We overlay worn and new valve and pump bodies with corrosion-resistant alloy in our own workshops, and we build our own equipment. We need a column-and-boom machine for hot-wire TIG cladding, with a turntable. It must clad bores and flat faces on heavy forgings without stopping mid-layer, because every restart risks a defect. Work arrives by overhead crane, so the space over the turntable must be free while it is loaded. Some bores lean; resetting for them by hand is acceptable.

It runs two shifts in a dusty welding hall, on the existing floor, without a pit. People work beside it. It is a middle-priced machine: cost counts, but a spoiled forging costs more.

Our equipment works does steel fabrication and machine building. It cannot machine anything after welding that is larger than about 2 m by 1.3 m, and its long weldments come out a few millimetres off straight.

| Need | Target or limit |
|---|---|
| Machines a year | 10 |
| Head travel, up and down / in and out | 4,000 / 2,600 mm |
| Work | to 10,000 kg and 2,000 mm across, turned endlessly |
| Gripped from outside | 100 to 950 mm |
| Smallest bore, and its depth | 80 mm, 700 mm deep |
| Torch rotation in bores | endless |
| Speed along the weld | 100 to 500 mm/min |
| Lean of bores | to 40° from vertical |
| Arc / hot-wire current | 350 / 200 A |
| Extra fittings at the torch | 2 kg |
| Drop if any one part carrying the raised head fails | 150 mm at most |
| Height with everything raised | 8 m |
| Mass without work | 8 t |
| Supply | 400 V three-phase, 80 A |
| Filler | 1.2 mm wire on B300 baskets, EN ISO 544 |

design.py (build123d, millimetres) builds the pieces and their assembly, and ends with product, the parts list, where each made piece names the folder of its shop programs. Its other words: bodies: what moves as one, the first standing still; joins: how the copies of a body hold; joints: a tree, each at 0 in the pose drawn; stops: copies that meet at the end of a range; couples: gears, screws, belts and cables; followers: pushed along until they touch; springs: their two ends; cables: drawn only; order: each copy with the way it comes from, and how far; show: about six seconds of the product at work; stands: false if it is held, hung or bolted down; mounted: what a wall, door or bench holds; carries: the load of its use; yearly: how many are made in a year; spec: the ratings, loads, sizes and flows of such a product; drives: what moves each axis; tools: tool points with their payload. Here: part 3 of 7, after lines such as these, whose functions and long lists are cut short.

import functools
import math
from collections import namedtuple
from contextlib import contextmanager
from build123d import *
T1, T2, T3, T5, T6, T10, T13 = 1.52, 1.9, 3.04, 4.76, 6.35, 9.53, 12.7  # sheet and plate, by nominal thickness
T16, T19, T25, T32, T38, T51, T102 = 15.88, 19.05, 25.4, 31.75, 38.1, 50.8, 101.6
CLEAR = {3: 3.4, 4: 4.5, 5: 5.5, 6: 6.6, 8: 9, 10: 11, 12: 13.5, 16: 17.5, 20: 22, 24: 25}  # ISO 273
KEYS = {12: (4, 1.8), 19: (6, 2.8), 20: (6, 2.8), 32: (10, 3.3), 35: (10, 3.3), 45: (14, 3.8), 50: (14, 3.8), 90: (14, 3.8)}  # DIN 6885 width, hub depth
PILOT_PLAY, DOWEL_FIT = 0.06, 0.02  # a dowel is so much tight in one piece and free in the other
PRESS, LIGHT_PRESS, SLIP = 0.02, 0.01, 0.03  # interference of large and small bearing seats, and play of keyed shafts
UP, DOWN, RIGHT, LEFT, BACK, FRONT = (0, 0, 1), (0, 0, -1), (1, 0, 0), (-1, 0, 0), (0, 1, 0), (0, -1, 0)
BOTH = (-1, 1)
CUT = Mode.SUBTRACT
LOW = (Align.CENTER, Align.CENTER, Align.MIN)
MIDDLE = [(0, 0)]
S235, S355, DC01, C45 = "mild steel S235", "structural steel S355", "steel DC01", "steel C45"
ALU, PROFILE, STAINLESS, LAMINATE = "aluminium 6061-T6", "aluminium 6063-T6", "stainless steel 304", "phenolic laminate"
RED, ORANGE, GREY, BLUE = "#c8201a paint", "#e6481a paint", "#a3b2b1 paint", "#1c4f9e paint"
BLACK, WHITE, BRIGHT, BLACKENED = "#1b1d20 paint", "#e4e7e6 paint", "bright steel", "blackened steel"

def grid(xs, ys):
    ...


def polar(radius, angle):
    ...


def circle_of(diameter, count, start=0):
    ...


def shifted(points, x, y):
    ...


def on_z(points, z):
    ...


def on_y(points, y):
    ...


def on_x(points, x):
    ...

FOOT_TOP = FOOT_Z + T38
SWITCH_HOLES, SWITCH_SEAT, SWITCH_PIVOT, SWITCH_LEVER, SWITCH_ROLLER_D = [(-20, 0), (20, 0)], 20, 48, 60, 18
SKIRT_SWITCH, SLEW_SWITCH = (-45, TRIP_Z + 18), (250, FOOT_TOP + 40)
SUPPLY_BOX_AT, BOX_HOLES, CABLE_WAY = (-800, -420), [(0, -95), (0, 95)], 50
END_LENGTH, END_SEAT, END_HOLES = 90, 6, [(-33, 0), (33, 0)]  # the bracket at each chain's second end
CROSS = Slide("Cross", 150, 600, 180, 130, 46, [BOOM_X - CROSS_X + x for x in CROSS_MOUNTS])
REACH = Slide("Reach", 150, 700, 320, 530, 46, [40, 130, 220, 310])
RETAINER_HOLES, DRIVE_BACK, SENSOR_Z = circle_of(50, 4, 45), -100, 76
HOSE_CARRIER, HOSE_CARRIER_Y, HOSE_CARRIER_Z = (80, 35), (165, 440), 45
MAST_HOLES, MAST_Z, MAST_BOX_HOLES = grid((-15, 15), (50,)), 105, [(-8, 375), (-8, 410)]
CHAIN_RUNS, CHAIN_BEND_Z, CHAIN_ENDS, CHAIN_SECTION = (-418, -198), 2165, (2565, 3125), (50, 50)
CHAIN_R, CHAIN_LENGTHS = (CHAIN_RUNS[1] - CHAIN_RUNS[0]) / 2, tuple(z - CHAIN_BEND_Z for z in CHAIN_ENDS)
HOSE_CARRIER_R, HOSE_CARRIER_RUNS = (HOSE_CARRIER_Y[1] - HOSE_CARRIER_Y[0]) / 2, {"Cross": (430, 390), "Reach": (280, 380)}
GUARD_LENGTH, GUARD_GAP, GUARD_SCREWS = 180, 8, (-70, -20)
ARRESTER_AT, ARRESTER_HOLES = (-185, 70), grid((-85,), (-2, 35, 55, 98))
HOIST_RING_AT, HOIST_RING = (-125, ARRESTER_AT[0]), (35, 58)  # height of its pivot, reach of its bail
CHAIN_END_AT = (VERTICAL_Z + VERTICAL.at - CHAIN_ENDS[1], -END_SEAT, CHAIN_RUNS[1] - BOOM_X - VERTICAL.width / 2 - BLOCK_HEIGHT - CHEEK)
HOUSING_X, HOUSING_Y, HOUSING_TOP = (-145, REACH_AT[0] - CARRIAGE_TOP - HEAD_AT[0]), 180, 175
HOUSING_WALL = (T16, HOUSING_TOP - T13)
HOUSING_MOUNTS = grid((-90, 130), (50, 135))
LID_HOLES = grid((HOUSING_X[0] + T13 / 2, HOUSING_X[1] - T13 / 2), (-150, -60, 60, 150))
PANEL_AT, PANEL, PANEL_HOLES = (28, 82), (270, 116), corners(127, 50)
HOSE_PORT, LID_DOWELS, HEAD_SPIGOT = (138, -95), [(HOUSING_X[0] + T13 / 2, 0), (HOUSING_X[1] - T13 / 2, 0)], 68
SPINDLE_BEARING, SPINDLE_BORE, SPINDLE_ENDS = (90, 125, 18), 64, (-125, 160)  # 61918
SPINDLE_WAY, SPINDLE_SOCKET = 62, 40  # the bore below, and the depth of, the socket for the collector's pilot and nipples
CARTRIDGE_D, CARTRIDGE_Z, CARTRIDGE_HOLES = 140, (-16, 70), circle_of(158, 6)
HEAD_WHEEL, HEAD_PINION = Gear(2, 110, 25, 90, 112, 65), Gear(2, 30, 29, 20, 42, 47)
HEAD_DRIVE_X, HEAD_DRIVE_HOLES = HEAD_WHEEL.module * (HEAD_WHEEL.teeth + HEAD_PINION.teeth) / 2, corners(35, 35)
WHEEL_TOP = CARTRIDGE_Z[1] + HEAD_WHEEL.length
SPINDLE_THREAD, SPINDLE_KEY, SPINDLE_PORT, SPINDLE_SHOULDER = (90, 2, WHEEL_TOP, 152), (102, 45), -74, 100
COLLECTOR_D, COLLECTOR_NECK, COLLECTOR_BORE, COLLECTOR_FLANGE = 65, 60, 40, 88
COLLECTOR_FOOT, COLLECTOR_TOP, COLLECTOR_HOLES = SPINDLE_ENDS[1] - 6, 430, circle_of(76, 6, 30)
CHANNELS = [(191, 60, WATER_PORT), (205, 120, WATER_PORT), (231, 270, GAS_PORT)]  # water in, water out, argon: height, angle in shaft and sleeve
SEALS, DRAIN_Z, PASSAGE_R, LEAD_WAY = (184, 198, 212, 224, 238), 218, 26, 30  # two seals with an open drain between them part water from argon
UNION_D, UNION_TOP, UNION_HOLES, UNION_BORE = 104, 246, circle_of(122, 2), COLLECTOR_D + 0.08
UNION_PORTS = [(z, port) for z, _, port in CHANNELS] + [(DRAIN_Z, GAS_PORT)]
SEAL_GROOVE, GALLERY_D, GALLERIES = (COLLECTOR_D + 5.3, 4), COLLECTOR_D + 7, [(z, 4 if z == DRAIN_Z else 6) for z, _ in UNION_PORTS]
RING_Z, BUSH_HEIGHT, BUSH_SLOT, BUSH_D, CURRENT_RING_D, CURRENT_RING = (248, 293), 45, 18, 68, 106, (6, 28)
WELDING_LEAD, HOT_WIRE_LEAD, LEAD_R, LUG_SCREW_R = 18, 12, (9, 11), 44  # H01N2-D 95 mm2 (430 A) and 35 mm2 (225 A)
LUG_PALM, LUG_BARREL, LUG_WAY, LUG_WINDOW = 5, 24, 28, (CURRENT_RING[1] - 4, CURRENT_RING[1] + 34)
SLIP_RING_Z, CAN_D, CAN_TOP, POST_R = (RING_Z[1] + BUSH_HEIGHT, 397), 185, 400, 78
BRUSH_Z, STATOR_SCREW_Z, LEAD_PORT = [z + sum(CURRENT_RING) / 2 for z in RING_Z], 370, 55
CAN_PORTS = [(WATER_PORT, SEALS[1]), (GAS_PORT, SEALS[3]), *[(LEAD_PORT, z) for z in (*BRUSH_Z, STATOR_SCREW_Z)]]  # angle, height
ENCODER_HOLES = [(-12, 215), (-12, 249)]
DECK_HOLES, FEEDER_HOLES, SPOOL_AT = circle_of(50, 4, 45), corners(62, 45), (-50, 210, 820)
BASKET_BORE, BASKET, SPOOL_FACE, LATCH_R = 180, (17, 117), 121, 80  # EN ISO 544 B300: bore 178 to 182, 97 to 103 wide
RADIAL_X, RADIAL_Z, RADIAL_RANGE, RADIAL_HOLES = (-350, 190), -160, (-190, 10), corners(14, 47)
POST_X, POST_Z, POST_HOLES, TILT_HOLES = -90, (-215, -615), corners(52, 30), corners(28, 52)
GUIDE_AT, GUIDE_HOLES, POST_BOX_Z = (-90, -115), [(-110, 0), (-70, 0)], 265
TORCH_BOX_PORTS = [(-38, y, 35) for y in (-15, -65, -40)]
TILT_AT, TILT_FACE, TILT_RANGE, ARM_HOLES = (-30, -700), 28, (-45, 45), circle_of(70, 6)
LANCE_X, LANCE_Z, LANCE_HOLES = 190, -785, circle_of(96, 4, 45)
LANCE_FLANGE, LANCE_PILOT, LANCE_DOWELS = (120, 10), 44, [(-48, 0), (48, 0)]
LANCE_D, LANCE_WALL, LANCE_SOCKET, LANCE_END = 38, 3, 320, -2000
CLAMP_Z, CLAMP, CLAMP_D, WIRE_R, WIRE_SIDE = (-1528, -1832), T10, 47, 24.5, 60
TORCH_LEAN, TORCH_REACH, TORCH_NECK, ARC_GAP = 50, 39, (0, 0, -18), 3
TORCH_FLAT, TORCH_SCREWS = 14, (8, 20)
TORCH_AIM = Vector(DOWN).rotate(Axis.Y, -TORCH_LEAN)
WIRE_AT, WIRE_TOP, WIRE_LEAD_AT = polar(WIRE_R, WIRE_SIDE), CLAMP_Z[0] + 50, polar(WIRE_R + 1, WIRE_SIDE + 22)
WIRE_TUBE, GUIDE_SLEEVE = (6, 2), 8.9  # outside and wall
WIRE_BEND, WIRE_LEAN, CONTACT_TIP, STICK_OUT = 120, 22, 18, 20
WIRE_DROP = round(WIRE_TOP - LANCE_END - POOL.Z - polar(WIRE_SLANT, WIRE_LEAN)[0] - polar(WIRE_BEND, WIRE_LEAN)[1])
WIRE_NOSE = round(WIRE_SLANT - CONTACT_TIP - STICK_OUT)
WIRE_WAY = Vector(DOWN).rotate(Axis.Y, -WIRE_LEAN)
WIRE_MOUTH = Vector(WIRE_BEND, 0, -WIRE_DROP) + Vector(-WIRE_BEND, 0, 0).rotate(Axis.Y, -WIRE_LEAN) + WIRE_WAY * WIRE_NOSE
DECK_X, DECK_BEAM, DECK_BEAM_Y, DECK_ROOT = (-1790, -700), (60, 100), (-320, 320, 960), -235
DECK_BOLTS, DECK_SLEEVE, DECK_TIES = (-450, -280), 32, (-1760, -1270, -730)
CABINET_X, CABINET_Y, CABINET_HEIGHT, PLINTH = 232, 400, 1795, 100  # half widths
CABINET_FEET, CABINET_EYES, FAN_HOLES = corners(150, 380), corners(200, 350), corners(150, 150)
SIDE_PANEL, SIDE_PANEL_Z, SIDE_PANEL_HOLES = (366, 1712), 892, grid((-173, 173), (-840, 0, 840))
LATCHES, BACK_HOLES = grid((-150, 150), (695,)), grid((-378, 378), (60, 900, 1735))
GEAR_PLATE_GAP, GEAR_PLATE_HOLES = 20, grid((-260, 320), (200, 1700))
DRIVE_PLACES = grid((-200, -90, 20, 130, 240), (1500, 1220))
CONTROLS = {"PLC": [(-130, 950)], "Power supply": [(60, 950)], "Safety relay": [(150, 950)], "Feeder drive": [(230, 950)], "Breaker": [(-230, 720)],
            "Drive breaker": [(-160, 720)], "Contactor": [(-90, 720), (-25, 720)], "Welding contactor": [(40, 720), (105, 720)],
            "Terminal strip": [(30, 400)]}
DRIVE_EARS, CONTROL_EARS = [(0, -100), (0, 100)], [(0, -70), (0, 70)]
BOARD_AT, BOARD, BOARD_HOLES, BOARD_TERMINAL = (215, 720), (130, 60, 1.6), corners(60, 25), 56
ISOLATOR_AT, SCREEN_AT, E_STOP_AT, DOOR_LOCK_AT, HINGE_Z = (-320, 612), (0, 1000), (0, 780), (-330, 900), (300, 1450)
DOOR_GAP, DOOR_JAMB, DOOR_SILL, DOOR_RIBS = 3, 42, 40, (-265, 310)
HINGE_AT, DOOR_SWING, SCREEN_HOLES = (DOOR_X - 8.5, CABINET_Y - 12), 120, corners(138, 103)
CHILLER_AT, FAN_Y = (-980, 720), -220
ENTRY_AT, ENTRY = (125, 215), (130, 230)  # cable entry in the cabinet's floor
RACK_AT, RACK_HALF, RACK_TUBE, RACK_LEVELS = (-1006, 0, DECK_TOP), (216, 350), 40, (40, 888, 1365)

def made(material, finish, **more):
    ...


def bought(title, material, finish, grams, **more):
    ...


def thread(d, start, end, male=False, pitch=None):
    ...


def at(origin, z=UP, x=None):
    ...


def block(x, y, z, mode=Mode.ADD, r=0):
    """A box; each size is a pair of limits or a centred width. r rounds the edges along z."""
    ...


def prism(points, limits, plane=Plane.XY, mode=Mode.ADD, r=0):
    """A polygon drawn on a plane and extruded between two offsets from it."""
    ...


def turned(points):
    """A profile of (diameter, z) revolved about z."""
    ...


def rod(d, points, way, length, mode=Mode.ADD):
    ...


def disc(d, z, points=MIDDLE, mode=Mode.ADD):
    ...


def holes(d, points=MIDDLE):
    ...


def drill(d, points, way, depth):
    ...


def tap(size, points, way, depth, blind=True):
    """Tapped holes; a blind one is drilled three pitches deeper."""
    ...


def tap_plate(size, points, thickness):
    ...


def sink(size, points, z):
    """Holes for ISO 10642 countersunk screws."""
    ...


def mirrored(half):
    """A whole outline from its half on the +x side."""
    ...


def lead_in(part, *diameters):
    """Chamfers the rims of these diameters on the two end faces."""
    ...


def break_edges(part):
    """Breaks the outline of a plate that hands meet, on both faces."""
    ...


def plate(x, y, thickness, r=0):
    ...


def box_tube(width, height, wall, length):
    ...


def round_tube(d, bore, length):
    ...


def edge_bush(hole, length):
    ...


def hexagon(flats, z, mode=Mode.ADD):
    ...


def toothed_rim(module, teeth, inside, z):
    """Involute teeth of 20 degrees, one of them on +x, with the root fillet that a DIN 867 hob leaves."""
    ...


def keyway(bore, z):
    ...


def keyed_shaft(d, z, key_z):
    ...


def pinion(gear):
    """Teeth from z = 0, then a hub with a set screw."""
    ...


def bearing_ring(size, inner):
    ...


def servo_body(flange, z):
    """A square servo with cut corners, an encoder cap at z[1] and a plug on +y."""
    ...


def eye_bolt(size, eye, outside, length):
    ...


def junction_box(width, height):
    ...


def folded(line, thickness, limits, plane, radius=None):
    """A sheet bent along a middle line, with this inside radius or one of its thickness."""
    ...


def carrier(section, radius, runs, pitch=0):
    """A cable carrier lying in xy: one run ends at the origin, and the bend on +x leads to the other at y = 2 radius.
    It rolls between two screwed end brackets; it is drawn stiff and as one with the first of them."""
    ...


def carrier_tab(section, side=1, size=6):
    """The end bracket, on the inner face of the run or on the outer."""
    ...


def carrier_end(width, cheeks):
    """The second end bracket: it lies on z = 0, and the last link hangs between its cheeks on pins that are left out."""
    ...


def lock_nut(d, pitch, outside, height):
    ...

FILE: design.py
def hose_carrier(slide):
    with BuildPart() as hose:
        carrier(HOSE_CARRIER, HOSE_CARRIER_R, HOSE_CARRIER_RUNS[slide.name])
        carrier_tab(HOSE_CARRIER)
    return hose.part


@bought("closed metal cable carrier 35 x 80, 1,250 long, with one end bracket", "steel", "#4b5153 paint", 2300)
def make_cross_carrier():
    return hose_carrier(CROSS)


@bought("closed metal cable carrier 35 x 80, 1,100 long, with one end bracket", "steel", "#4b5153 paint", 2000)
def make_reach_carrier():
    return hose_carrier(REACH)


@bought("energy chain 42 x 42, R110, for 1,500 of travel, with one end bracket", "PA6-GF30", "black plastic", 1200)
def make_vertical_carrier():
    face = CHAIN_SECTION[0] / 2
    with BuildPart() as chain:
        carrier(CHAIN_SECTION, CHAIN_R, CHAIN_LENGTHS, 62)
        block((-45, 2), CHAIN_SECTION[1] + 4, (face - 3, face))  # side bracket
        holes(CLEAR[6], grid((-25,), (-19, 19)))
    return chain.part


@bought("side-fixing end bracket for energy chain 42 x 42", "steel", BLACKENED, 290)
def make_vertical_carrier_end():
    return carrier_end(CHAIN_SECTION[1], [-1])


@made(S235, RED)
def make_chain_bracket():
    x, y, z = CHAIN_END_AT
    with BuildPart() as bracket:  # takes the moving end of the vertical energy chain
        folded([(-70, T3 / 2), (y - T3 / 2, T3 / 2), (y - T3 / 2, z + 30)], T3, (x - END_LENGTH / 2, 40), Plane.YZ)
        holes(CLEAR[6], [(u, -v) for u, v in MAST_HOLES])
        drill(CLEAR[6], on_y(shifted(END_HOLES, x, z), y), FRONT, T3)
    return bracket.part


@made(DC01, BLACK)
def make_motor_guard():
    half, back = REACH.width / 2 + T2 / 2, DRIVE_BACK - T2
    with BuildPart() as guard:  # its back lies on z = 0; x runs from the drive plate's inner face
        folded(mirrored([(half, -back), (half, T2 / 2)]), T2, (-GUARD_LENGTH, T19), Plane.YZ)
        drill(CLEAR[5], [(T19 / 2, -REACH.width, z - back + GUARD_GAP) for z in GUARD_SCREWS], BACK, 2 * REACH.width)
    return guard.part


@made(S235, BLACK)
def make_arrester_arm():
    with BuildPart() as arm:
        prism([(-76, -70), (-76, 110), (-185, 110), (-215, 80), (-215, 10), (-110, -70)], (0, T19), r=6)
        holes(CLEAR[8], ARRESTER_HOLES)
        tap_plate(12, [ARRESTER_AT], T19)
    return arm.part


@bought("load arrester 300 kg, 3 m rope with safety hook, with M12 eye and shackle", "steel", RED, 2600)
def make_load_arrester():
    with BuildPart() as arrester:  # hangs toward -z
        disc(12, (0, 18))
        disc(28, (-10, 0))
        with Locations(at((0, 0, -30), FRONT), at((0, 0, -66), RIGHT)):
            Torus(21, 5)
        rod(110, [(-27, 0, -140)], RIGHT, 54)
        fillet([e for e in arrester.edges().filter_by(GeomType.CIRCLE) if e.radius > 50], 14)
        disc(16, (-210, -185))
        thread(12, (0, 0, 0), (0, 0, 18), male=True)
    return arrester.part


@bought("swivel hoist ring M12, 1,000 kg in any direction", "steel", BLACKENED, 350)
def make_hoist_ring():
    height, reach = HOIST_RING
    with BuildPart() as ring:  # the arrester's hook hangs in it
        turned([(0, -18), (12, -18), (12, 0), (36, 0), (36, 20), (28, 24), (28, height + 10), (0, height + 10)])
        with Locations((reach / 2 + 2, 0, height)):
            Torus(reach / 2 - 2, 5)
        thread(12, (0, 0, 0), (0, 0, -18), male=True)
    return ring.part


@bought("junction box 50 x 130 x 180 with terminals and hose couplings, IP65", "ABS", "#c79a12 plastic", 700)
def make_head_junction_box():
    with BuildPart() as box:
        block((-160, -30), (365, 545), (0, 50), r=8)
        block((-40, 6), (365, 422), (0, 4))
        holes(CLEAR[6], MAST_BOX_HOLES)
    return box.part


# ---------------------------------------------------------------- rotating head

@made(ALU, RED)
def make_housing_floor():
    with BuildPart() as floor:
        block(HOUSING_X, 2 * HOUSING_Y, (0, T16))
        holes(CARTRIDGE_D + PILOT_PLAY)
        holes(50, [HOSE_PORT])
        tap_plate(6, CARTRIDGE_HOLES, T16)
    return floor.part


@made(ALU, RED)
def make_housing_front():
    with BuildPart() as front:
        block(HOUSING_X, HOUSING_WALL, (0, T13))
        with Locations(PANEL_AT):
            Box(PANEL[0] - 36, PANEL[1] - 30, 3 * T13, mode=CUT)
        tap_plate(4, shifted(PANEL_HOLES, *PANEL_AT), T13)
    return front.part


@made(ALU, RED)
def make_housing_back():
    return plate(HOUSING_X, HOUSING_WALL, T13)


def housing_wall():
    block(2 * (HOUSING_Y - T13), HOUSING_WALL, (0, T13))
    tap(6, [(y, HOUSING_WALL[1], T13 / 2) for x, y in LID_HOLES if x > 0], FRONT, 15)
    drill(6 - DOWEL_FIT, [(0, HOUSING_WALL[1], T13 / 2)], FRONT, 14)  # reamed after welding, from the floor's bore


@made(ALU, RED)
def make_housing_side():
    with BuildPart() as side:
        housing_wall()
    return side.part


@made(ALU, RED)
def make_housing_mount():
    with BuildPart() as mount:
        housing_wall()
        holes(CLEAR[10], HOUSING_MOUNTS)
    return mount.part


@made(DC01, "#2c333b paint")
def make_housing_panel():
    with BuildPart() as panel:
        block(*PANEL, (0, T2), r=3)
        holes(CLEAR[4], PANEL_HOLES)
    return panel.part


@made(ALU, RED)
def make_housing_lid():
    with BuildPart() as lid:
        block(HOUSING_X, 2 * HOUSING_Y, (0, T13))
        holes(COLLECTOR_FLANGE + 6)
        holes(HEAD_SPIGOT + SLIP, [(HEAD_DRIVE_X, 0)])
        holes(6 + DOWEL_FIT, LID_DOWELS)
        holes(50, [HOSE_PORT])
        holes(CLEAR[6], LID_HOLES + grid((0,), (-POST_R, POST_R)))
        tap_plate(6, UNION_HOLES + shifted(HEAD_DRIVE_HOLES, HEAD_DRIVE_X, 0), T13)
    return lid.part


@bought("push-in cable bush for a 50 hole, 38 bore", "rubber", "black rubber", 35)
def make_hose_bush():
    with BuildPart() as bush:
        turned([(38, -6), (70, -6), (70, 0), (51, 0), (51, T16), (38, T16)])
    return bush.part


@made(ALU, BLACK)
def make_bearing_cartridge():
    seat, width, (low, high) = SPINDLE_BEARING[1] - PRESS, SPINDLE_BEARING[2], CARTRIDGE_Z
    with BuildPart() as cartridge:
        turned([(seat, low), (176, low), (176, 0), (CARTRIDGE_D, 0), (CARTRIDGE_D, high), (seat, high), (seat, high - width),
                (seat - 10, high - width), (seat - 10, low + width), (seat, low + width)])
        lead_in(cartridge, seat, CARTRIDGE_D, 176)
        holes(CLEAR[6], CARTRIDGE_HOLES)
    return cartridge.part


@bought("ball bearing 61918-2RS, 90 x 125 x 18", "bearing steel", "steel", 240)
def make_spindle_bearing_inner():
    return bearing_ring(SPINDLE_BEARING, inner=True)


@bought("ball bearing 61918-2RS, 90 x 125 x 18", "bearing steel", "steel", 350)
def make_spindle_bearing_outer():
    return bearing_ring(SPINDLE_BEARING, inner=False)


def spindle_key(mode):
    with BuildSketch(Plane.YZ.offset(HEAD_WHEEL.bore / 2 - 5.5), mode=Mode.PRIVATE) as outline:
        with Locations((0, SPINDLE_KEY[0])):
            SlotOverall(SPINDLE_KEY[1], KEYS[HEAD_WHEEL.bore][0], rotation=90)
    extrude(outline.sketch, 9, mode=mode)


@made(C45, BRIGHT)
def make_spindle():
    (low, high), seat, shoulder = SPINDLE_ENDS, SPINDLE_BEARING[0] + PRESS, CARTRIDGE_Z[0]
    d, pitch, start, end = SPINDLE_THREAD
    with BuildPart() as spindle:
        turned([(SPINDLE_WAY, low), (110, low), (110, shoulder - 3), (SPINDLE_SHOULDER, shoulder - 3), (SPINDLE_SHOULDER, shoulder), (seat, shoulder),
                (seat, CARTRIDGE_Z[1] - 1), (d - SLIP, CARTRIDGE_Z[1]), (d - SLIP, end - 2), (d - 4, end), (d - 4, high), (SPINDLE_BORE, high),
                (SPINDLE_BORE, high - SPINDLE_SOCKET), (SPINDLE_WAY, high - SPINDLE_SOCKET - 2)])
        lead_in(spindle, SPINDLE_BORE, SPINDLE_WAY, 110, d - 4)
        spindle_key(CUT)
        drill(CABLE_WAY, [(0, -60, SPINDLE_PORT)], BACK, 120)  # hoses and leads come out here
        tap(5, on_z(COLLECTOR_HOLES, high), DOWN, 11)
        tap(6, on_z(RADIAL_HOLES, low), UP, 12)
        thread(d, (0, 0, start), (0, 0, end), male=True, pitch=pitch)
    return spindle.part

@bought("parallel key DIN 6885 A 14 x 9 x 45", "steel C45", "steel", 41)
def make_spindle_key():
    with BuildPart() as key:
        spindle_key(Mode.ADD)
    return key.part


@bought("slotted lock nut KMK 18 with locking insert, M90 x 2", "steel", "steel", 600)
def make_spindle_lock_nut():
    return lock_nut(*SPINDLE_THREAD[:2], 120, 18)


@made(C45, BLACKENED)
def make_head_wheel():
    gear = HEAD_WHEEL
    with BuildPart() as wheel:
        turned([(gear.bore, 0), (SPINDLE_SHOULDER, 0), (SPINDLE_SHOULDER, 3), (gear.hub, 3), (gear.hub, gear.length), (gear.bore, gear.length)])
        lead_in(wheel, gear.bore)
        keyway(gear.bore, (0, gear.length))
        toothed_rim(gear.module, gear.teeth, gear.hub - 1, (gear.length - gear.face, gear.length))
    return wheel.part


@made(C45, BLACKENED)
def make_head_pinion():
    return pinion(HEAD_PINION)


HEAD_DRIVE = "servo gear motor 400 W 230 V 3000 rpm with brake and absolute encoder, planetary reducer 80:1, 80 N m"
HEAD_PINION_Z = WHEEL_TOP + 2 - HEAD_PINION.face


@bought(HEAD_DRIVE, "aluminium", "#8f8a88 paint", 3600)
def make_head_gear_motor():
    with BuildPart() as unit:
        disc(HEAD_SPIGOT, (-4, 0))
        block(86, 86, (0, 10), r=6)
        disc(76, (10, 115))
        block(70, 70, (115, 135), r=8)
        servo_body(60, (135, 240))
        disc(HEAD_PINION.bore + 0.2, (-4, 40), mode=CUT)
        disc(CLEAR[6], (0, 10), HEAD_DRIVE_HOLES, CUT)
    return unit.part


@bought(HEAD_DRIVE, "steel", BRIGHT, 260)
def make_head_shaft():
    end = HEAD_PINION_Z - HOUSING_TOP
    with BuildPart() as shaft:
        keyed_shaft(HEAD_PINION.bore, (end, 39.9), (end + 3, end + 43))
    return shaft.part


@made("stainless steel 303", "stainless steel")
def make_collector_shaft():
    low, pilot = SPINDLE_ENDS[1], SPINDLE_BORE - SLIP
    with BuildPart() as shaft:  # its pilot and the seals' land are ground in one holding
        turned([(COLLECTOR_BORE, COLLECTOR_FOOT), (pilot - 1, COLLECTOR_FOOT), (pilot, COLLECTOR_FOOT + 0.5), (pilot, low), (COLLECTOR_FLANGE, low),
                (COLLECTOR_FLANGE, low + 8), (COLLECTOR_D, low + 8), (COLLECTOR_D, RING_Z[0] - 2), (COLLECTOR_D - 1.4, RING_Z[0]), (COLLECTOR_NECK, RING_Z[0]),
                (COLLECTOR_NECK, COLLECTOR_TOP - 1), (COLLECTOR_NECK - 1, COLLECTOR_TOP), (COLLECTOR_BORE, COLLECTOR_TOP)])
        holes(CLEAR[5], COLLECTOR_HOLES)
        for z, angle, _ in CHANNELS:
            drill(6.8, [(*polar(PASSAGE_R, angle), COLLECTOR_FOOT)], UP, z + 2 - COLLECTOR_FOOT)
            tap(8, [(*polar(PASSAGE_R, angle), COLLECTOR_FOOT)], UP, 11)
            with Locations((*polar(PASSAGE_R, angle), z + 2)):
                Cone(3.4, 0, 2, align=LOW, mode=CUT)
            drill(5.5, [(*polar(PASSAGE_R, angle), z)], (*polar(1, angle), 0), COLLECTOR_D / 2)
        for side, z in zip((1, -1), RING_Z):  # a window for each ring's cable lug
            prism(mirrored([(LUG_WAY / 2, z + height) for height in LUG_WINDOW]), tuple(sorted((0, side * COLLECTOR_D))), Plane.YZ, CUT, r=7)
        drill(18, [(0, 0, STATOR_SCREW_Z)], RIGHT, COLLECTOR_D)  # the slip ring's leads
        tap(6, on_z(DECK_HOLES, COLLECTOR_TOP), DOWN, 16)
    return shaft.part


@made("brass C360", "brass")
def make_union_sleeve():
    with BuildPart() as sleeve:  # it rides on the shaft; two shoulder screws in wide holes only keep it from turning
        disc(140, (HOUSING_TOP, HOUSING_TOP + 9))
        disc(UNION_D, (HOUSING_TOP, UNION_TOP))
        holes(UNION_BORE)
        lead_in(sleeve, UNION_BORE)
        for z in SEALS:
            disc(SEAL_GROOVE[0], (z - SEAL_GROOVE[1] / 2, z + SEAL_GROOVE[1] / 2), mode=CUT)
        for (z, width), (_, port) in zip(GALLERIES, UNION_PORTS):
            mouth, inward = (*polar(UNION_D / 2, port), z), (*polar(-1, port), 0)
            disc(GALLERY_D, (z - width / 2, z + width / 2), mode=CUT)
            tap(8, [mouth], inward, 10)
            drill(width - 1.5, [mouth], inward, (UNION_D - COLLECTOR_D) / 2)
        holes(11, UNION_HOLES)
    return sleeve.part


@bought("shoulder screw ISO 7379, 8 x 10, M6", "steel", BLACKENED, 12)
def make_union_screw():
    with BuildPart() as screw:
        turned([(0, -11), (6, -11), (6, 0), (8, 0), (8, 10), (13, 10), (13, 15.5), (0, 15.5)])
        hexagon(4, (12, 16), CUT)
        thread(6, (0, 0, 0), (0, 0, -11), male=True)
    return screw.part


@bought("rotary X-ring seal 65 x 3, FKM", "rubber FKM", "black rubber", 2)
def make_union_seal():
    with BuildPart() as seal:
        Torus((COLLECTOR_D + SEAL_GROOVE[0]) / 4, 1.5)  # its four lips are drawn as one round
    return seal.part


@bought("push-in fitting M8 with hexagon socket and coated sealing thread, for 8 mm hose", "brass", "brass", 14)
def make_union_fitting():
    with BuildPart() as fitting:
        disc(8, (-8, 0))
        disc(12, (0, 16))
        holes(4.8)
        hexagon(5, (0, 16), CUT)
        thread(8, (0, 0, 0), (0, 0, -8), male=True)
    return fitting.part


@bought("barbed nipple M8 with coated sealing thread and crimp ferrule, for 8 mm hose", "brass", "brass", 7)
def make_hose_nipple():
    with BuildPart() as nipple:
        turned([(0, -8), (8, -8), (8, 0), (5.5, 0), (5.5, 14), (6.5, 14), (5, 20), (0, 20)])
        hexagon(10, (0, 4))
        holes(4)
        thread(8, (0, 0, 0), (0, 0, -8), male=True)
    return nipple.part


@made(LAMINATE, "#6b4423 plastic")
def make_ring_bush():
    collar = (CURRENT_RING[1], BUSH_HEIGHT)
    with BuildPart() as bush:  # two set screws hold it, so that it comes off with its ring when the union's seals are changed
        disc(CURRENT_RING_D, collar)
        disc(BUSH_D - 0.1, (0, BUSH_HEIGHT))
        holes(COLLECTOR_NECK + 0.1)
        lead_in(bush, COLLECTOR_NECK + 0.1, BUSH_D - 0.1)
        block(CURRENT_RING_D, LUG_WAY, (BUSH_HEIGHT - BUSH_SLOT, BUSH_HEIGHT), CUT)
        for side in BOTH:
            tap(6, [(0, side * CURRENT_RING_D / 2, sum(collar) / 2)], (0, -side, 0), (CURRENT_RING_D - COLLECTOR_NECK) / 2 + 1, blind=False)
    return bush.part


@made("copper", "copper")
def make_current_ring():
    low, high = CURRENT_RING
    with BuildPart() as ring:
        disc(CURRENT_RING_D, CURRENT_RING)
        holes(BUSH_D)
        lead_in(ring, BUSH_D, CURRENT_RING_D)
        tap(8, [(LUG_SCREW_R, 0, high)], DOWN, high - low, blind=False)  # the lead's lug is screwed on its upper face
    return ring.part


def cable_lug(d, lead_r, width):
    """Its palm reaches through the shaft's window, and its barrel points down the bore, so the lead needs no bend."""
    with BuildPart() as lug:
        block((lead_r, CURRENT_RING_D / 2 - 1), width, (0, LUG_PALM), r=4)
        disc(d, (-LUG_BARREL, LUG_PALM), [(lead_r, 0)])
        holes(8.4, [(LUG_SCREW_R, 0)])
    return lug.part


@bought("right-angle crimp cable lug 95 mm2, M8, long palm, sleeved barrel", "copper", "copper", 70)
def make_welding_lug():
    return cable_lug(WELDING_LEAD, LEAD_R[0], 22)


@bought("right-angle crimp cable lug 35 mm2, M8, long palm, sleeved barrel", "copper", "copper", 40)
def make_hot_wire_lug():
    return cable_lug(HOT_WIRE_LEAD, LEAD_R[1], 17)


@made(LAMINATE, "#6b4423 plastic")
def make_brush_post():
    with BuildPart() as post:
        block(30, 14, (HOUSING_TOP, CAN_TOP))
        drill(CLEAR[4], on_y(grid((-8, 8), BRUSH_Z) + [(0, STATOR_SCREW_Z)], 7), FRONT, 14)
        tap(6, [(0, 0, HOUSING_TOP)], UP, 16)
        tap(6, [(0, 0, CAN_TOP)], DOWN, 16)
    return post.part


@bought("sprung brush holder with cable clamp and copper-graphite brush 20 x 40, 250 A", "brass", "brass", 200)
def make_collector_brush():
    face = CURRENT_RING_D / 2 + 4
    with BuildPart() as brush:
        block(48, (face, POST_R - 7), 26)
        block((24, 54), (face, face + 6), 24)  # cable clamp
        block(40, (face - 10, POST_R - 7), 20)
        disc(CURRENT_RING_D + 0.06, 30, mode=CUT)
        tap(4, [(x, POST_R - 7, 0) for x in (-8, 8)], FRONT, 9)
    return brush.part


SLIP_RING = "through-bore slip ring, bore 60, 42 ways: 12 of 10 A and 30 of 2 A, 250 V"


@bought(SLIP_RING, "aluminium", "aluminium", 900)
def make_slip_ring_stator():
    with BuildPart() as stator:
        disc(130, (SLIP_RING_Z[0] + 8, SLIP_RING_Z[1]))
        block(24, (60, POST_R - 7), (STATOR_SCREW_Z - 10, STATOR_SCREW_Z + 10))  # torque tab
        tap(4, [(0, POST_R - 7, STATOR_SCREW_Z)], FRONT, 9)
        holes(76.2)
    return stator.part


@bought(SLIP_RING, "aluminium", "black plastic", 300)
def make_slip_ring_rotor():
    with BuildPart() as rotor:
        disc(76, SLIP_RING_Z)
        holes(COLLECTOR_NECK + 0.04)
        tap(4, [(0, 38, SLIP_RING_Z[0] + 4)], FRONT, 9, blind=False)
    return rotor.part


@made(PROFILE, "#2b3a40 paint")
def make_collector_can():
    with BuildPart() as can:
        disc(CAN_D, (HOUSING_TOP, CAN_TOP))
        holes(CAN_D - 6)
        for angle, z in CAN_PORTS:
            drill(LEAD_WAY, [(0, 0, z)], (*polar(1, angle), 0), CAN_D)
    return can.part


@bought("push-in edge bush for a 30 hole, 26 bore", "rubber", "black rubber", 3)
def make_lead_bush():
    return edge_bush(LEAD_WAY, 8)


@made(ALU, "#2b3a40 paint")
def make_collector_cap():
    with BuildPart() as cap:
        disc(CAN_D + 6, (0, T6))
        holes(COLLECTOR_NECK + 2)
        holes(CLEAR[6], grid((0,), (-POST_R, POST_R)))
    return cap.part


@made(S355, RED)
def make_feeder_deck():
    with BuildPart() as deck:
        block((-110, 120), (-95, 155), (0, T10), r=6)
        holes(22)
        sink(6, DECK_HOLES, T10)
        tap_plate(6, FEEDER_HOLES, T10)
    return deck.part


@made(S355, RED)
def make_spool_post():
    _, y, z = SPOOL_AT
    foot = COLLECTOR_TOP + T10
    with BuildPart() as post:
        prism([(85, foot), (150, foot), (150, z - 170), (y + 35, z - 15), (y + 20, z + 30), (y - 30, z + 30), (85, z - 150)], (0, T16))
        holes(CLEAR[16], [(y, z)])
    return post.part


FEEDER = "four-roll wire feeder with straightener, 24 V 90 W, encoder, 0.3 to 11 m/min"


@bought(FEEDER, "aluminium", BLACK, 3200)
def make_wire_feeder():
    with BuildPart() as feeder:
        block(140, 110, (0, 8), r=6)
        block((-45, 15), 96, (8, 170), r=8)
        rod(36, on_x(grid((-20, 20), (60, 120)), 15), RIGHT, 22)  # feed rolls
        rod(20, on_y([(0, 60), (0, 120)], -48), FRONT, 30)  # pressure knobs
        rod(64, [(-45, 0, 90)], LEFT, 75)  # motor
        block((-24, 12), 70, (170, 260), r=4)
        rod(24, on_x([(-14, 190), (14, 215), (-14, 240)], 12), RIGHT, 14)  # straightening rolls
        rod(16, on_y([(-4, 195), (-4, 240)], -35), FRONT, 26)
        disc(18, (260, 275))
        tap(4, on_y(ENCODER_HOLES, 35), FRONT, 10)
        holes(CLEAR[6], FEEDER_HOLES)
        holes(6.5)
    return feeder.part


@bought(FEEDER, "aluminium", "#b9bcb8 paint", 900)
def make_feeder_encoder():
    with BuildPart() as encoder:
        rod(62, [(-4, 68, 232)], RIGHT, 126)
        rod(46, [(122, 68, 232)], RIGHT, 14)
        block((-18, 8), (35, 39), (208, 256))
        drill(CLEAR[4], on_y(ENCODER_HOLES, 35), BACK, 4)
    return encoder.part


SPOOL_HUB = "spool hub with friction brake and adapter for a B300 basket"


@bought(SPOOL_HUB, "steel", BLACKENED, 700)
def make_spool_axle():
    with BuildPart() as axle:
        turned([(0, 0), (50, 0), (50, 12), (30, 12), (30, 122), (56, 122), (56, 134), (0, 134)])
        tap(16, [(0, 0, 0)], UP, 30)
    return axle.part


@bought(SPOOL_HUB, "PA6", "black plastic", 650)
def make_spool_adapter():
    drum, latches = BASKET_BORE - 2.5, circle_of(2 * LATCH_R, 3)
    with BuildPart() as adapter:
        turned([(30.2, 12.05), (52, 12.05), (52, 60), (drum - 6, 60), (drum - 6, 13), (200, 13), (200, BASKET[0]), (drum, BASKET[0]), (drum, SPOOL_FACE - 2),
                (drum - 2, SPOOL_FACE), (drum - 6, SPOOL_FACE), (drum - 6, 66), (52, 66), (52, 121.95), (30.2, 121.95)])
        with Locations((0, 0, 66)), PolarLocations(56, 6):
            Box(62, 5, 45, align=LOW)
        disc(4, (30, 105), circle_of(BASKET_BORE - 4, 3, 60))  # sprung ribs centre the basket
        disc(14, (66, SPOOL_FACE), latches)
        tap(5, on_z(latches, SPOOL_FACE), DOWN, 15)
    return adapter.part


@bought("sprung retaining clip for a B300 basket, 97 to 103 wide", "PA6", "black plastic", 3)
def make_spool_clip():
    with BuildPart() as clip:  # turned inward to change the basket
        block((LATCH_R - 8, 100), 16, (SPOOL_FACE, SPOOL_FACE + 4), r=3)
        block((92, 100), 16, (BASKET[1], SPOOL_FACE), r=3)
        holes(CLEAR[5], [(LATCH_R, 0)])
    return clip.part


@bought("alloy 625 wire 1.2 mm on a B300 wire basket, EN ISO 544", "steel", "steel", 12000)
def make_wire_spool():
    with BuildPart() as spool:
        disc(240, (BASKET[0] + 3, BASKET[1] - 3))
        disc(BASKET_BORE + 16, BASKET)
        holes(BASKET_BORE)
        for z in (BASKET[0] + 2, BASKET[1] - 2):
            with Locations((0, 0, z)):
                Torus(148, 2)
                with PolarLocations(120, 8, 10):
                    Box(56, 3, 3)
    return spool.part


RADIAL = "ball screw slide 70 x 200, lead 4, with 100 W 230 V servo, brake, absolute encoder and limit switches"


@bought(RADIAL, "aluminium", RED, 4600)
def make_radial_slide():
    top = SPINDLE_ENDS[0]
    with BuildPart() as body:
        prism(mirrored([(25, top), (35, top - 10), (35, top - 60), (25, top - 70)]), RADIAL_X, Plane.YZ)
        block(56, 108, (top - 10, top))
        block((POST_X + RADIAL_RANGE[0] - 20, POST_X + RADIAL_RANGE[1] + 20), 30, (top - 70, RADIAL_Z + 15), CUT)
        drill(12.2, [(RADIAL_X[0], 0, RADIAL_Z)], RIGHT, 320)
        holes(CLEAR[6], RADIAL_HOLES)
        tap(6, on_z(GUIDE_HOLES, top), DOWN, 13)
    return body.part


@bought(RADIAL, "steel", "ground steel", 450)
def make_radial_rail():
    return plate((RADIAL_X[0], RADIAL_X[1] - 12), 20, 6)


@bought(RADIAL, "aluminium", BLACK, 500)
def make_radial_servo():
    with BuildPart() as servo:
        servo_body(42, (0, 95))
    return servo.part


@bought(RADIAL, "steel", BRIGHT, 270)
def make_radial_screw():
    with BuildPart() as screw:
        disc(12, (0.1, 319.9))
    return screw.part


@bought(RADIAL, "aluminium", BLACK, 1100)
def make_radial_carriage():
    with BuildPart() as carriage:
        block(130, 100, (POST_Z[0], RADIAL_Z + 16))
        block(130, 71, (RADIAL_Z - 35.5, RADIAL_Z + 16), CUT)
        block(130, 82.2, (RADIAL_Z - 10.1, RADIAL_Z + 10.1), CUT)
        block(40, 28, (POST_Z[0], RADIAL_Z + 13))  # nut
        drill(12.3, [(-20, 0, RADIAL_Z)], RIGHT, 40)
        tap(8, on_z(POST_HOLES, POST_Z[0]), UP, 14)
    return carriage.part


@made(ALU, WHITE)
def make_hose_guide_plate():
    with BuildPart() as holder:
        block((GUIDE_AT[0] - 34, GUIDE_AT[0] + 34), (GUIDE_AT[1], 20), (0, T6), r=5)
        disc(80, (0, T6), [GUIDE_AT])
        holes(60, [GUIDE_AT])
        holes(CLEAR[6], GUIDE_HOLES)
    return holder.part


@made(PROFILE, WHITE)
def make_hose_guide():
    return round_tube(70, 64, 175)


@made(PROFILE, BLACK)
def make_torch_post():
    with BuildPart() as post:
        add(box_tube(80, 80, 6, POST_Z[0] - POST_Z[1] - 2 * T10))
        tap(6, [(0, 40, POST_BOX_Z + v) for _, v in BOX_HOLES], FRONT, 6, blind=False)
        drill(25, [(0, 40, POST_BOX_Z - 40)], FRONT, 6)  # way of the tilt motor's cable
    return post.part


@made(ALU, BLACK)
def make_post_top():
    with BuildPart() as top:
        block(130, 90, (0, T10), r=5)
        holes(CLEAR[8], POST_HOLES)
    return top.part


@made(ALU, BLACK)
def make_post_foot():
    with BuildPart() as foot:
        block(90, 130, (0, T10), r=5)
        block(68, 68, (0, T10), CUT, r=5)
        holes(CLEAR[8], TILT_HOLES)
    return foot.part


@bought("torch connection box with water manifold and plugs, 10 bar, IP65", "aluminium", BLACK, 1100)
def make_torch_box():
    with BuildPart() as box:
        add(junction_box(76, 70))
        tap(8, TORCH_BOX_PORTS, RIGHT, 11)
    return box.part


TILT = "servo gear motor 100 W 230 V with brake and absolute encoder, planetary and worm reducer 600:1, 90 N m"


@bought(TILT, "aluminium", BLACK, 3800)
def make_tilt_gear_motor():
    x, z = TILT_AT[0] - POST_X, TILT_AT[1] - POST_Z[1]
    with BuildPart() as unit:  # its motor stands inside the post
        block(90, 130, (-16, 0), r=5)
        block(64, (-40, 15), (z - 45, -16), r=10)
        rod(132, [(x, -40, z)], BACK, 55)
        servo_body(34, (0, 150))
        drill(40.2, [(x, 15, z)], FRONT, 45)
        tap(8, on_z(TILT_HOLES, 0), DOWN, 16, blind=False)
    return unit.part


@bought(TILT, "steel", "grey steel", 1300)
def make_tilt_flange():
    with BuildPart() as flange:
        disc(40, (-29.9, 16))
        disc(134, (15.1, TILT_FACE))
        tap(8, on_z(ARM_HOLES, TILT_FACE), DOWN, TILT_FACE - 15.1, blind=False)
    return flange.part


@made(ALU, BLACK)
def make_tilt_arm():
    shelf = LANCE_Z + T13 - TILT_AT[1]
    with BuildPart() as arm:
        disc(100, (0, T19))
        prism([(0, -50), (75, shelf), (170, shelf), (170, shelf + 10), (75, 50), (0, 50)], (0, T19))
        holes(CLEAR[8], ARM_HOLES)
        holes(30)
    return arm.part


@made(ALU, BLACK)
def make_lance_shelf():
    with BuildPart() as shelf:
        block((-145, 65), 130, (0, T13), r=25)
        holes(LANCE_PILOT)
        holes(6 - DOWEL_FIT, LANCE_DOWELS[:1])
        tap_plate(8, LANCE_HOLES, T13)
    return shelf.part


@made(LAMINATE, "black plastic")
def make_lance_insulator():
    bore, pilot, recess = LANCE_D - 2 * LANCE_WALL, LANCE_PILOT - PILOT_PLAY, LANCE_FLANGE[0]
    with BuildPart() as insulator:  # centred in the shelf and round the flange; a dowel from each goes half way through it
        turned([(bore, 0), (recess, 0), (recess, -3), (recess + 8, -3), (recess + 8, T13), (pilot, T13), (pilot, T13 + 4), (bore, T13 + 4)])
        lead_in(insulator, pilot, recess)
        holes(CLEAR[8], LANCE_HOLES)
        holes(6 + DOWEL_FIT, LANCE_DOWELS)
    return insulator.part


@made(STAINLESS, "stainless steel")
def make_lance_flange():
    d = LANCE_FLANGE[0] - PILOT_PLAY
    with BuildPart() as flange:
        disc(d, (0, LANCE_FLANGE[1]))
        holes(LANCE_D + 0.4)
        lead_in(flange, d)
        holes(11, LANCE_HOLES)
        holes(6 - DOWEL_FIT, LANCE_DOWELS[1:])
    return flange.part


@bought("insulating shoulder washer for M8, glass-epoxy G-11, 24 x 3, shank 10.8 x 9", "FR4", "black plastic", 3)
def make_shoulder_washer():
    with BuildPart() as washer:  # under a steel washer it bears 42 MPa
        turned([(8.4, -9), (10.8, -9), (10.8, 0), (24, 0), (24, 3), (8.4, 3)])
    return washer.part


@made(STAINLESS, "stainless steel")
def make_lance_socket():
    return round_tube(45, LANCE_D + 0.2, LANCE_SOCKET)


@made(STAINLESS, "stainless steel")
def make_lance():
    with BuildPart() as lance:
        add(round_tube(LANCE_D, LANCE_D - 2 * LANCE_WALL, LANCE_Z - T13 - LANCE_END))
        tap(4, [(-LANCE_D / 2, 0, z) for z in TORCH_SCREWS], RIGHT, LANCE_WALL + 1, blind=False)
    return lance.part


@bought("heat-shrink sleeve 40, heavy wall, 290 long", "rubber", "black rubber", 70)
def make_lance_sleeve():
    return round_tube(LANCE_D + 3, LANCE_D - 0.8, CLAMP_Z[0] - CLAMP_Z[1] - CLAMP)


@made(STAINLESS, "stainless steel")
def make_lance_clamp():
    with BuildPart() as clamp:  # a thin band with a sunk set screw: it stays 6 behind the electrode's tip
        disc(CLAMP_D, (0, CLAMP))
        disc(GUIDE_SLEEVE + 3.1, (0, CLAMP), [(WIRE_R, 0)])
        holes(LANCE_D + 0.3)
        holes(GUIDE_SLEEVE + 0.1, [(WIRE_R, 0)])
        tap(4, [(-CLAMP_D / 2, 0, CLAMP / 2)], RIGHT, 5, blind=False)
    return clamp.part


@bought("glass-silicone insulating sleeve 9 x 6, cut to length, to 300 C", "glass fibre", "white plastic", 1)
def make_guide_sleeve():
    return round_tube(GUIDE_SLEEVE, WIRE_TUBE[0] + 0.1, CLAMP)  # keeps the hot wire's current off the lance


@made("copper", "copper")
def make_wire_guide():
    with BuildPart() as guide:
        with BuildLine(Plane.XZ):
            Line((0, 0), (0, -WIRE_DROP))
            bend = CenterArc((WIRE_BEND, -WIRE_DROP), WIRE_BEND, 180, WIRE_LEAN)
            Line(bend @ 1, bend @ 1 + (bend % 1) * WIRE_NOSE)
        with BuildSketch():
            Circle(WIRE_TUBE[0] / 2)
            Circle(WIRE_TUBE[0] / 2 - WIRE_TUBE[1], mode=CUT)
        sweep()
        tap(4, [WIRE_MOUTH], -WIRE_WAY, 8)
    return guide.part


@bought("screw-in contact tip M4, CuCrZr, bore 1.35 for 1.2 mm wire", "copper", "copper", 4)
def make_contact_tip():
    with BuildPart() as tip:
        turned([(1.35, -6), (4, -6), (4, 0), (6, 0), (6, CONTACT_TIP / 2), (3.5, CONTACT_TIP), (1.35, CONTACT_TIP)])
        for side in BOTH:
            block(6, (side * 2.5, side * 4), (2, CONTACT_TIP), CUT)  # spanner flats
        thread(4, (0, 0, 0), (0, 0, -6), male=True)
    return tip.part


@bought("sleeved parallel crimp connector for a 6 mm tube and a 35 mm2 lead", "copper", "black rubber", 20)
def make_guide_terminal():
    with BuildPart() as terminal:
        disc(WIRE_TUBE[0] + 4, (0, 24), [WIRE_AT])
        disc(HOT_WIRE_LEAD, (0, 24), [WIRE_LEAD_AT])
        holes(WIRE_TUBE[0], [WIRE_AT])
    return terminal.part


TORCH = "water-cooled TIG bore torch 350 A with insulated shank, collet, ceramic gas cup and 3.2 mm tungsten electrode"


@bought(TORCH, "brass", "brass", 300)
def make_torch_body():
    with BuildPart() as body:
        shank = LANCE_D - 2 * LANCE_WALL - 0.2
        turned([(0, 25), (shank, 25), (shank, 0), (LANCE_D, 0), (LANCE_D, -10), (24, -26), (0, -26)])
        block((-LANCE_D, -TORCH_FLAT), LANCE_D, (3, 25), CUT)  # two set screws on this flat point the electrode at the wire
        drill(16, [TORCH_NECK], TORCH_AIM, 30)
    return body.part


@bought(TORCH, "ceramic", "#e7cfd2 plastic", 11)
def make_gas_cup():
    with BuildPart() as cup:
        turned([(3.2, 0), (16, 0), (16, 21), (12, 31), (9, 31), (12, 20), (12, 4), (3.2, 4)])
    return cup.part


@bought(TORCH, "tungsten", "grey steel", 5.5)
def make_electrode():
    with BuildPart() as electrode:
        turned([(0, 0), (3.2, 0), (3.2, TORCH_REACH - 5), (0.5, TORCH_REACH), (0, TORCH_REACH)])
    return electrode.part


# ---------------------------------------------------------------- platform, cabinet and welding units

@made(S235, RED)
def make_deck_beam():
    with BuildPart() as beam:
        add(box_tube(*DECK_BEAM, 5, DECK_ROOT - DECK_X[0]))
        drill(DECK_SLEEVE, [(0, DECK_BEAM[1] / 2, x - DECK_X[0]) for x in DECK_BOLTS], FRONT, DECK_BEAM[1])
    return beam.part


@made(S235, RED)
def make_deck_sleeve():
    return round_tube(DECK_SLEEVE - 0.25, 19.05, DECK_BEAM[1])  # takes the bolt's squeeze off the hollow beam


@made(S235, RED)
def make_deck_back_beam():
    return box_tube(*DECK_BEAM, 5, DECK_X[1] - DECK_X[0])


@made(S235, RED)
def make_deck_tie():
    length = DECK_BEAM_Y[1] - DECK_BEAM_Y[0] - DECK_BEAM[0]
    with BuildPart() as tie:
        add(box_tube(*DECK_BEAM, 5, length))
        tap(5, [(DECK_BEAM[0] / 2, FOOT_TOP + DECK_BEAM[1] / 2 - SLEW_SWITCH[1] + u, length / 2 + SLEW_SWITCH[0]) for u, _ in SWITCH_HOLES], LEFT, 5, blind=False)
    return tie.part


@made(S235, RED)
def make_deck():
    with BuildPart() as deck:
        block(DECK_X, (DECK_BEAM_Y[0] - DECK_BEAM[0] / 2, DECK_BEAM_Y[2] + DECK_BEAM[0] / 2), (0, T5))
        break_edges(deck)
    return deck.part


@made(S235, RED)
def make_plinth():
    with BuildPart() as plinth:
        add(box_tube(40, PLINTH, 5, 2 * CABINET_X))
        drill(CLEAR[8], [(0, PLINTH / 2, CABINET_X + x) for x, y in CABINET_FEET if y > 0], FRONT, 5)
        drill(18, [(-20, 0, CABINET_X + side * 180) for side in BOTH], RIGHT, 40)
    return plinth.part


@made(DC01, RED)
def make_cabinet_floor():
    with BuildPart() as floor:
        block(2 * CABINET_X, 2 * CABINET_Y, (0, T3), r=4)
        with BuildSketch(), Locations(ENTRY_AT):
            RectangleRounded(*ENTRY, 20)
        extrude(amount=T3, mode=CUT)
        holes(CLEAR[8], CABINET_FEET)
    return floor.part


@bought("push-in cable entry grommet for a 130 x 230 opening", "rubber", "black rubber", 45)
def make_entry_grommet():
    with BuildPart() as grommet:
        block(ENTRY[0] + 12, ENTRY[1] + 12, (T3, T3 + 3), r=26)
        block(ENTRY[0] + 1, ENTRY[1] + 1, (-3, T3), r=20.5)
        block(ENTRY[0] - 4, ENTRY[1] - 4, (-3, T3 + 3), CUT, r=18)
    return grommet.part


@made(S235, RED)
def make_cabinet_roof():
    with BuildPart() as roof:
        block(2 * CABINET_X, 2 * CABINET_Y, (0, T6), r=4)
        holes(220, [(0, FAN_Y)])
        tap_plate(12, CABINET_EYES, T6)
        tap_plate(5, shifted(FAN_HOLES, 0, FAN_Y), T6)
    return roof.part


@made(DC01, RED)
def make_cabinet_frame():
    with BuildPart() as frame:
        folded(mirrored([(CABINET_X - T3 / 2, -DOOR_JAMB), (CABINET_X - T3 / 2, T3 / 2)]), T3, (T6 - CABINET_HEIGHT, -T3), Plane.XZ)
        with Locations((0, SIDE_PANEL_Z)):
            Box(SIDE_PANEL[0] - 40, SIDE_PANEL[1] - 30, 3 * T3, mode=CUT)
        holes(CLEAR[5], shifted(SIDE_PANEL_HOLES, 0, SIDE_PANEL_Z))
        for side in BOTH:
            drill(CLEAR[5], [(side * CABINET_X, z, y + T3 - CABINET_Y) for y, z in BACK_HOLES if y > 0], (-side, 0, 0), T3)
    return frame.part


@made(DC01, GREY)
def make_cabinet_panel():
    vents = [(48 * (k - 2.5 + row % 2 / 2), -535 + 12 * row) for row in range(20) for k in range(6 - row % 2)]
    with BuildPart() as panel:
        with BuildSketch():
            RectangleRounded(*SIDE_PANEL, 4)
            with Locations(*vents):
                SlotOverall(34, 5, mode=CUT)
            with Locations(*LATCHES):
                Rectangle(24, 24, mode=CUT)
        extrude(amount=T1)
        break_edges(panel)
        holes(CLEAR[5], SIDE_PANEL_HOLES)
    return panel.part


@bought("snap-in panel pull 44 x 30", "PA6", "black plastic", 10)
def make_panel_pull():
    with BuildPart() as pull:
        block(44, 30, (0, 3), r=3)
        prism(mirrored([(11.5, -10), (12.5, -T1 - 1), (12.5, -T1 - 0.1), (11.9, -T1 - 0.1), (11.9, 0)]), (-6, 6), Plane.XZ)  # barbs
        block(23, 23.8, (-10, 0))
        block(20, 20, (-8, 3), CUT)
    return pull.part


@made(DC01, GREY)
def make_cabinet_back():
    with BuildPart() as back:
        block(2 * CABINET_Y - 14, (8, CABINET_HEIGHT - 8), (0, T2), r=4)
        break_edges(back)
        holes(CLEAR[5], BACK_HOLES)
        holes(CLEAR[6], GEAR_PLATE_HOLES)
        holes(22.4, [ISOLATOR_AT])
    return back.part


@made(DC01, GREY)
def make_cabinet_door():
    with BuildPart() as door:
        block((7 - CABINET_Y, HINGE_AT[1] - 12), (8, CABINET_HEIGHT - 8), (0, T2), r=4)
        break_edges(door)
        with Locations(SCREEN_AT):
            Box(261, 191, 3 * T2, mode=CUT)
        holes(CLEAR[4], shifted(SCREEN_HOLES, *SCREEN_AT))
        holes(22.4, [E_STOP_AT, DOOR_LOCK_AT])  # IEC 60947-5-1, 22 mm
    return door.part


@made(S235, GREY)
def make_door_rib():
    return box_tube(20, 20, 2, CABINET_HEIGHT - 4 * DOOR_SILL)


@made(DC01, RED)
def make_door_sill():
    return plate(2 * (CABINET_Y - T3 - DOOR_JAMB), (0, DOOR_SILL), T3)  # closes the door's frame at top and bottom


@bought("self-adhesive foam door seal 12 x 4.2, 5 m", "foam", "black rubber", 40)
def make_door_seal():
    half = CABINET_Y - 28
    with BuildPart() as seal:
        block(2 * half, (15, CABINET_HEIGHT - 15), (0, 1.4 * DOOR_GAP))
        block(2 * (half - 12), (27, CABINET_HEIGHT - 27), (0, 1.4 * DOOR_GAP), CUT)
    return seal.part


HINGE = "weld-on cabinet hinge 100 with a stop at 120 degrees"


@bought(HINGE, "steel", "steel", 180)
def make_hinge_pin_leaf():
    with BuildPart() as leaf:
        disc(16, (-50, 0))
        disc(8, (0, 56))
        disc(14, (50.2, 56))
        block((0, -CABINET_X - HINGE_AT[0]), 10, (-50, 0))
        prism([(0, -50), (0, 0), (-34, 0), (-34, -50)], (2, 8.5), Plane.YZ.rotated((0, 0, -DOOR_SWING)))  # stop
    return leaf.part


@bought(HINGE, "steel", "steel", 110)
def make_hinge_eye_leaf():
    with BuildPart() as leaf:
        disc(16, (0.1, 50.1))
        block((3, 8.5), (-40, 0), (0.1, 50.1))
        holes(8.2)
    return leaf.part


def panel_bush():
    """The collar and M22 neck of a part that a nut holds in a door."""
    disc(30, (0, 4))
    disc(22, (-8, 0))
    thread(22, (0, 0, 0), (0, 0, -8), male=True, pitch=1.5)


@bought("panel nut M22 x 1.5", "steel", "zinc steel", 9)
def make_panel_nut():
    with BuildPart() as nut:
        hexagon(27, (-T2 - 5, -T2))
        holes(22)
        thread(22, (0, 0, -T2), (0, 0, -T2 - 5), pitch=1.5)
    return nut.part


DOOR_LOCK = "quarter-turn cabinet lock with a wing knob that only its key frees"  # IEC 60204-1, 6.2.2


@bought(DOOR_LOCK, "zinc", "chrome", 35)
def make_door_lock():
    with BuildPart() as lock:
        panel_bush()
        holes(12.2)
    return lock.part


@bought(DOOR_LOCK, "zinc", BLACK, 50)
def make_door_knob():
    with BuildPart() as knob:
        disc(12, (-8.1, 5))
        block(8, 8, (-10.9, 0))
        block(40, 10, (4.05, 22), r=4)
        disc(22, (4.05, 24))  # lock cylinder
        block(9, 2, (10, 24), CUT)
        tap(5, [(0, 0, -10.9)], UP, 10)
    return knob.part


@bought("tongue 45 for a quarter-turn lock, 8 square", "steel", "zinc steel", 26)
def make_door_tongue():
    with BuildPart() as tongue:
        block((-10, 45), 18, (-11, -8.1))
        block((30, 45), 18, (-11, -T2 - DOOR_GAP - T3 - 0.05))
        for side in BOTH:  # ramps draw the door onto its seal
            prism([(side * 2, -7.8), (side * 9, -10), (side * 9, -7.8)], (15, 45), Plane.YZ, CUT)
        block(8.05, 8.05, (-11, 0), CUT)
    return tongue.part


@bought("emergency stop button 22 mm, 40 mm head, twist release, 2 NC, 24 V", "PA6", "red plastic", 60)
def make_emergency_stop():
    with BuildPart() as button:
        panel_bush()
        turned([(0, 4), (22, 4), (22, 18), (40, 18), (40, 27), (30, 32), (0, 32)])
        disc(20, (-48, -8))
    return button.part


@bought("main isolator 3-pole 400 V 80 A, lockable, 22 mm fixing", "PA6", "#d8a80f plastic", 200)
def make_isolator():
    with BuildPart() as switch:
        panel_bush()
        block(64, 64, (0, 12), r=6)
        block(14, 56, (12, 38), r=5)
        disc(20, (-65, -8))
    return switch.part


@bought("operator touch panel 10 inch, 24 V 12 W", "ABS", "black plastic", 1300)
def make_operator_panel():
    with BuildPart() as screen:
        block(290, 220, (0, 9), r=6)
        block(220, 140, (8, 9), CUT)
        block(260, 190, (-40, 0))
        tap(4, on_z(SCREEN_HOLES, 0), UP, 7.5, blind=False)
    return screen.part

@bought("roof fan unit 230 V 60 W with filter hood", "steel", GREY, 3800)
def make_roof_fan():
    with BuildPart() as fan:
        block(330, 330, (0, 3), r=8)
        prism(mirrored([(140, 3), (140, 30), (125, 80)]), 280, Plane.XZ)
        block(240, 270, (0, 74), CUT)
        with Locations(*[(side * (25 + 14 * k), 0, 55) for side in BOTH for k in range(7)]):
            Box(6, 300, 24, mode=CUT)
        holes(CLEAR[5], FAN_HOLES)
    return fan.part


@bought("eye bolt DIN580 M12, 340 kg, steel C15E, zinc-plated", "steel", "zinc steel", 170)
def make_cabinet_eye():
    return eye_bolt(12, 30, 54, 20.5)


@made(ALU, "aluminium")
def make_gear_plate():
    with BuildPart() as sheet:
        block((-280, 340), (170, 1730), (0, T6), r=5)
        holes(CLEAR[6], GEAR_PLATE_HOLES)
        tap_plate(5, control_screws(), T6)
        tap_plate(3, shifted(BOARD_HOLES, *BOARD_AT), T6)
    return sheet.part


def control_screws():
    return ([p for place in DRIVE_PLACES for p in shifted(DRIVE_EARS, *place)]
            + [p for places in CONTROLS.values() for place in places for p in shifted(CONTROL_EARS, *place)])


@bought("hexagon spacer M6 x 20, tapped through", "steel", "zinc steel", 16)
def make_gear_plate_spacer():
    with BuildPart() as spacer:
        hexagon(13, (0, GEAR_PLATE_GAP))
        tap_plate(6, MIDDLE, GEAR_PLATE_GAP)
    return spacer.part


def control_unit(width, depth, ears, ways):
    """A cased unit with two fixing ears and a row of terminals at top and bottom."""
    height = 2 * ears[1][1] - 24
    with BuildPart() as unit:
        block(min(width, 30), height + 44, (0, 3), r=3)
        block(width, height, (0, depth), r=2)
        with Locations((0, 0, depth)), GridLocations((width - 6) / ways, height - 24, ways, 2):
            Box((width - 6) / ways - 2, 10, 12, mode=CUT)
        holes(CLEAR[5], ears)
    return unit.part


@bought("servo drive 400 V 3 kW, 25 A peak, fieldbus, brake output, safe torque off", "ABS", "black plastic", 2700)
def make_large_servo_drive():
    return control_unit(90, 190, DRIVE_EARS, 6)


@bought("servo drive 230 V 750 W, 17 A peak, fieldbus, brake output, safe torque off", "ABS", "black plastic", 1300)
def make_small_servo_drive():
    return control_unit(55, 170, DRIVE_EARS, 4)


@bought("frequency inverter 400 V 0.75 kW, encoder input, fieldbus, brake relay, safe torque off", "ABS", "dark grey plastic", 1400)
def make_inverter():
    return control_unit(75, 150, DRIVE_EARS, 6)


@bought("PLC with motion fieldbus, 32 inputs, 24 outputs, 4 analogue inputs, 24 V 20 W", "ABS", "grey plastic", 1100, name="PLC")
def make_plc():
    return control_unit(240, 80, CONTROL_EARS, 20)


@bought("power supply 230 V to 24 V 20 A", "aluminium", "aluminium", 1300)
def make_power_supply():
    return control_unit(85, 125, CONTROL_EARS, 5)


@bought("two-channel safety relay 24 V, six safety contacts", "ABS", "yellow plastic", 300)
def make_safety_relay():
    return control_unit(45, 115, CONTROL_EARS, 4)


@bought("circuit breaker 3-pole 400 V 80 A", "PA6", "white plastic", 400)
def make_breaker():
    return control_unit(54, 75, CONTROL_EARS, 3)


@bought("circuit breaker 3-pole 400 V 32 A", "PA6", "white plastic", 380)
def make_drive_breaker():
    return control_unit(54, 75, CONTROL_EARS, 3)


@bought("contactor 3-pole 400 V 32 A, coil 24 V", "PA6", "grey plastic", 550)
def make_contactor():
    return control_unit(55, 100, CONTROL_EARS, 3)


@bought("contactor 3-pole 400 V 65 A, coil 24 V", "PA6", "grey plastic", 900)
def make_welding_contactor():
    return control_unit(55, 120, CONTROL_EARS, 3)


@bought("four-quadrant DC motor drive 24 V 5 A, 15 A peak, encoder input, fieldbus, safe torque off", "ABS", "black plastic", 300)
def make_feeder_drive():
    return control_unit(45, 115, CONTROL_EARS, 4)


@bought("terminal strip on rail, 40 ways, 500 V 101 A, with earth bar and a fuse in each outgoing mains way", "PA6", "grey plastic", 1500)
def make_terminal_strip():
    return control_unit(500, 50, CONTROL_EARS, 40)


@made("FR4", "green")
def make_arc_voltage_board():
    with BuildPart() as board:  # divides and filters the arc voltage, and isolates it from the PLC
        block(BOARD[0], BOARD[1], (0, BOARD[2]))
        holes(3.2, BOARD_HOLES)
    return board.part


@bought("hexagon standoff M3 x 10, male and female", "brass", "brass", 2)
def make_board_standoff():
    with BuildPart() as standoff:
        hexagon(5.5, (0, 10))
        disc(3, (-5, 0))
        tap(3, [(0, 0, 10)], DOWN, 7)
        thread(3, (0, 0, 0), (0, 0, -5), male=True)
    return standoff.part


@made(S235, RED)
def make_rack_post():
    return box_tube(RACK_TUBE, RACK_TUBE, 2, RACK_LEVELS[-1])


@made(S235, RED)
def make_rack_cross_bar():
    return box_tube(RACK_TUBE, RACK_TUBE, 2, 2 * (RACK_HALF[0] - RACK_TUBE))
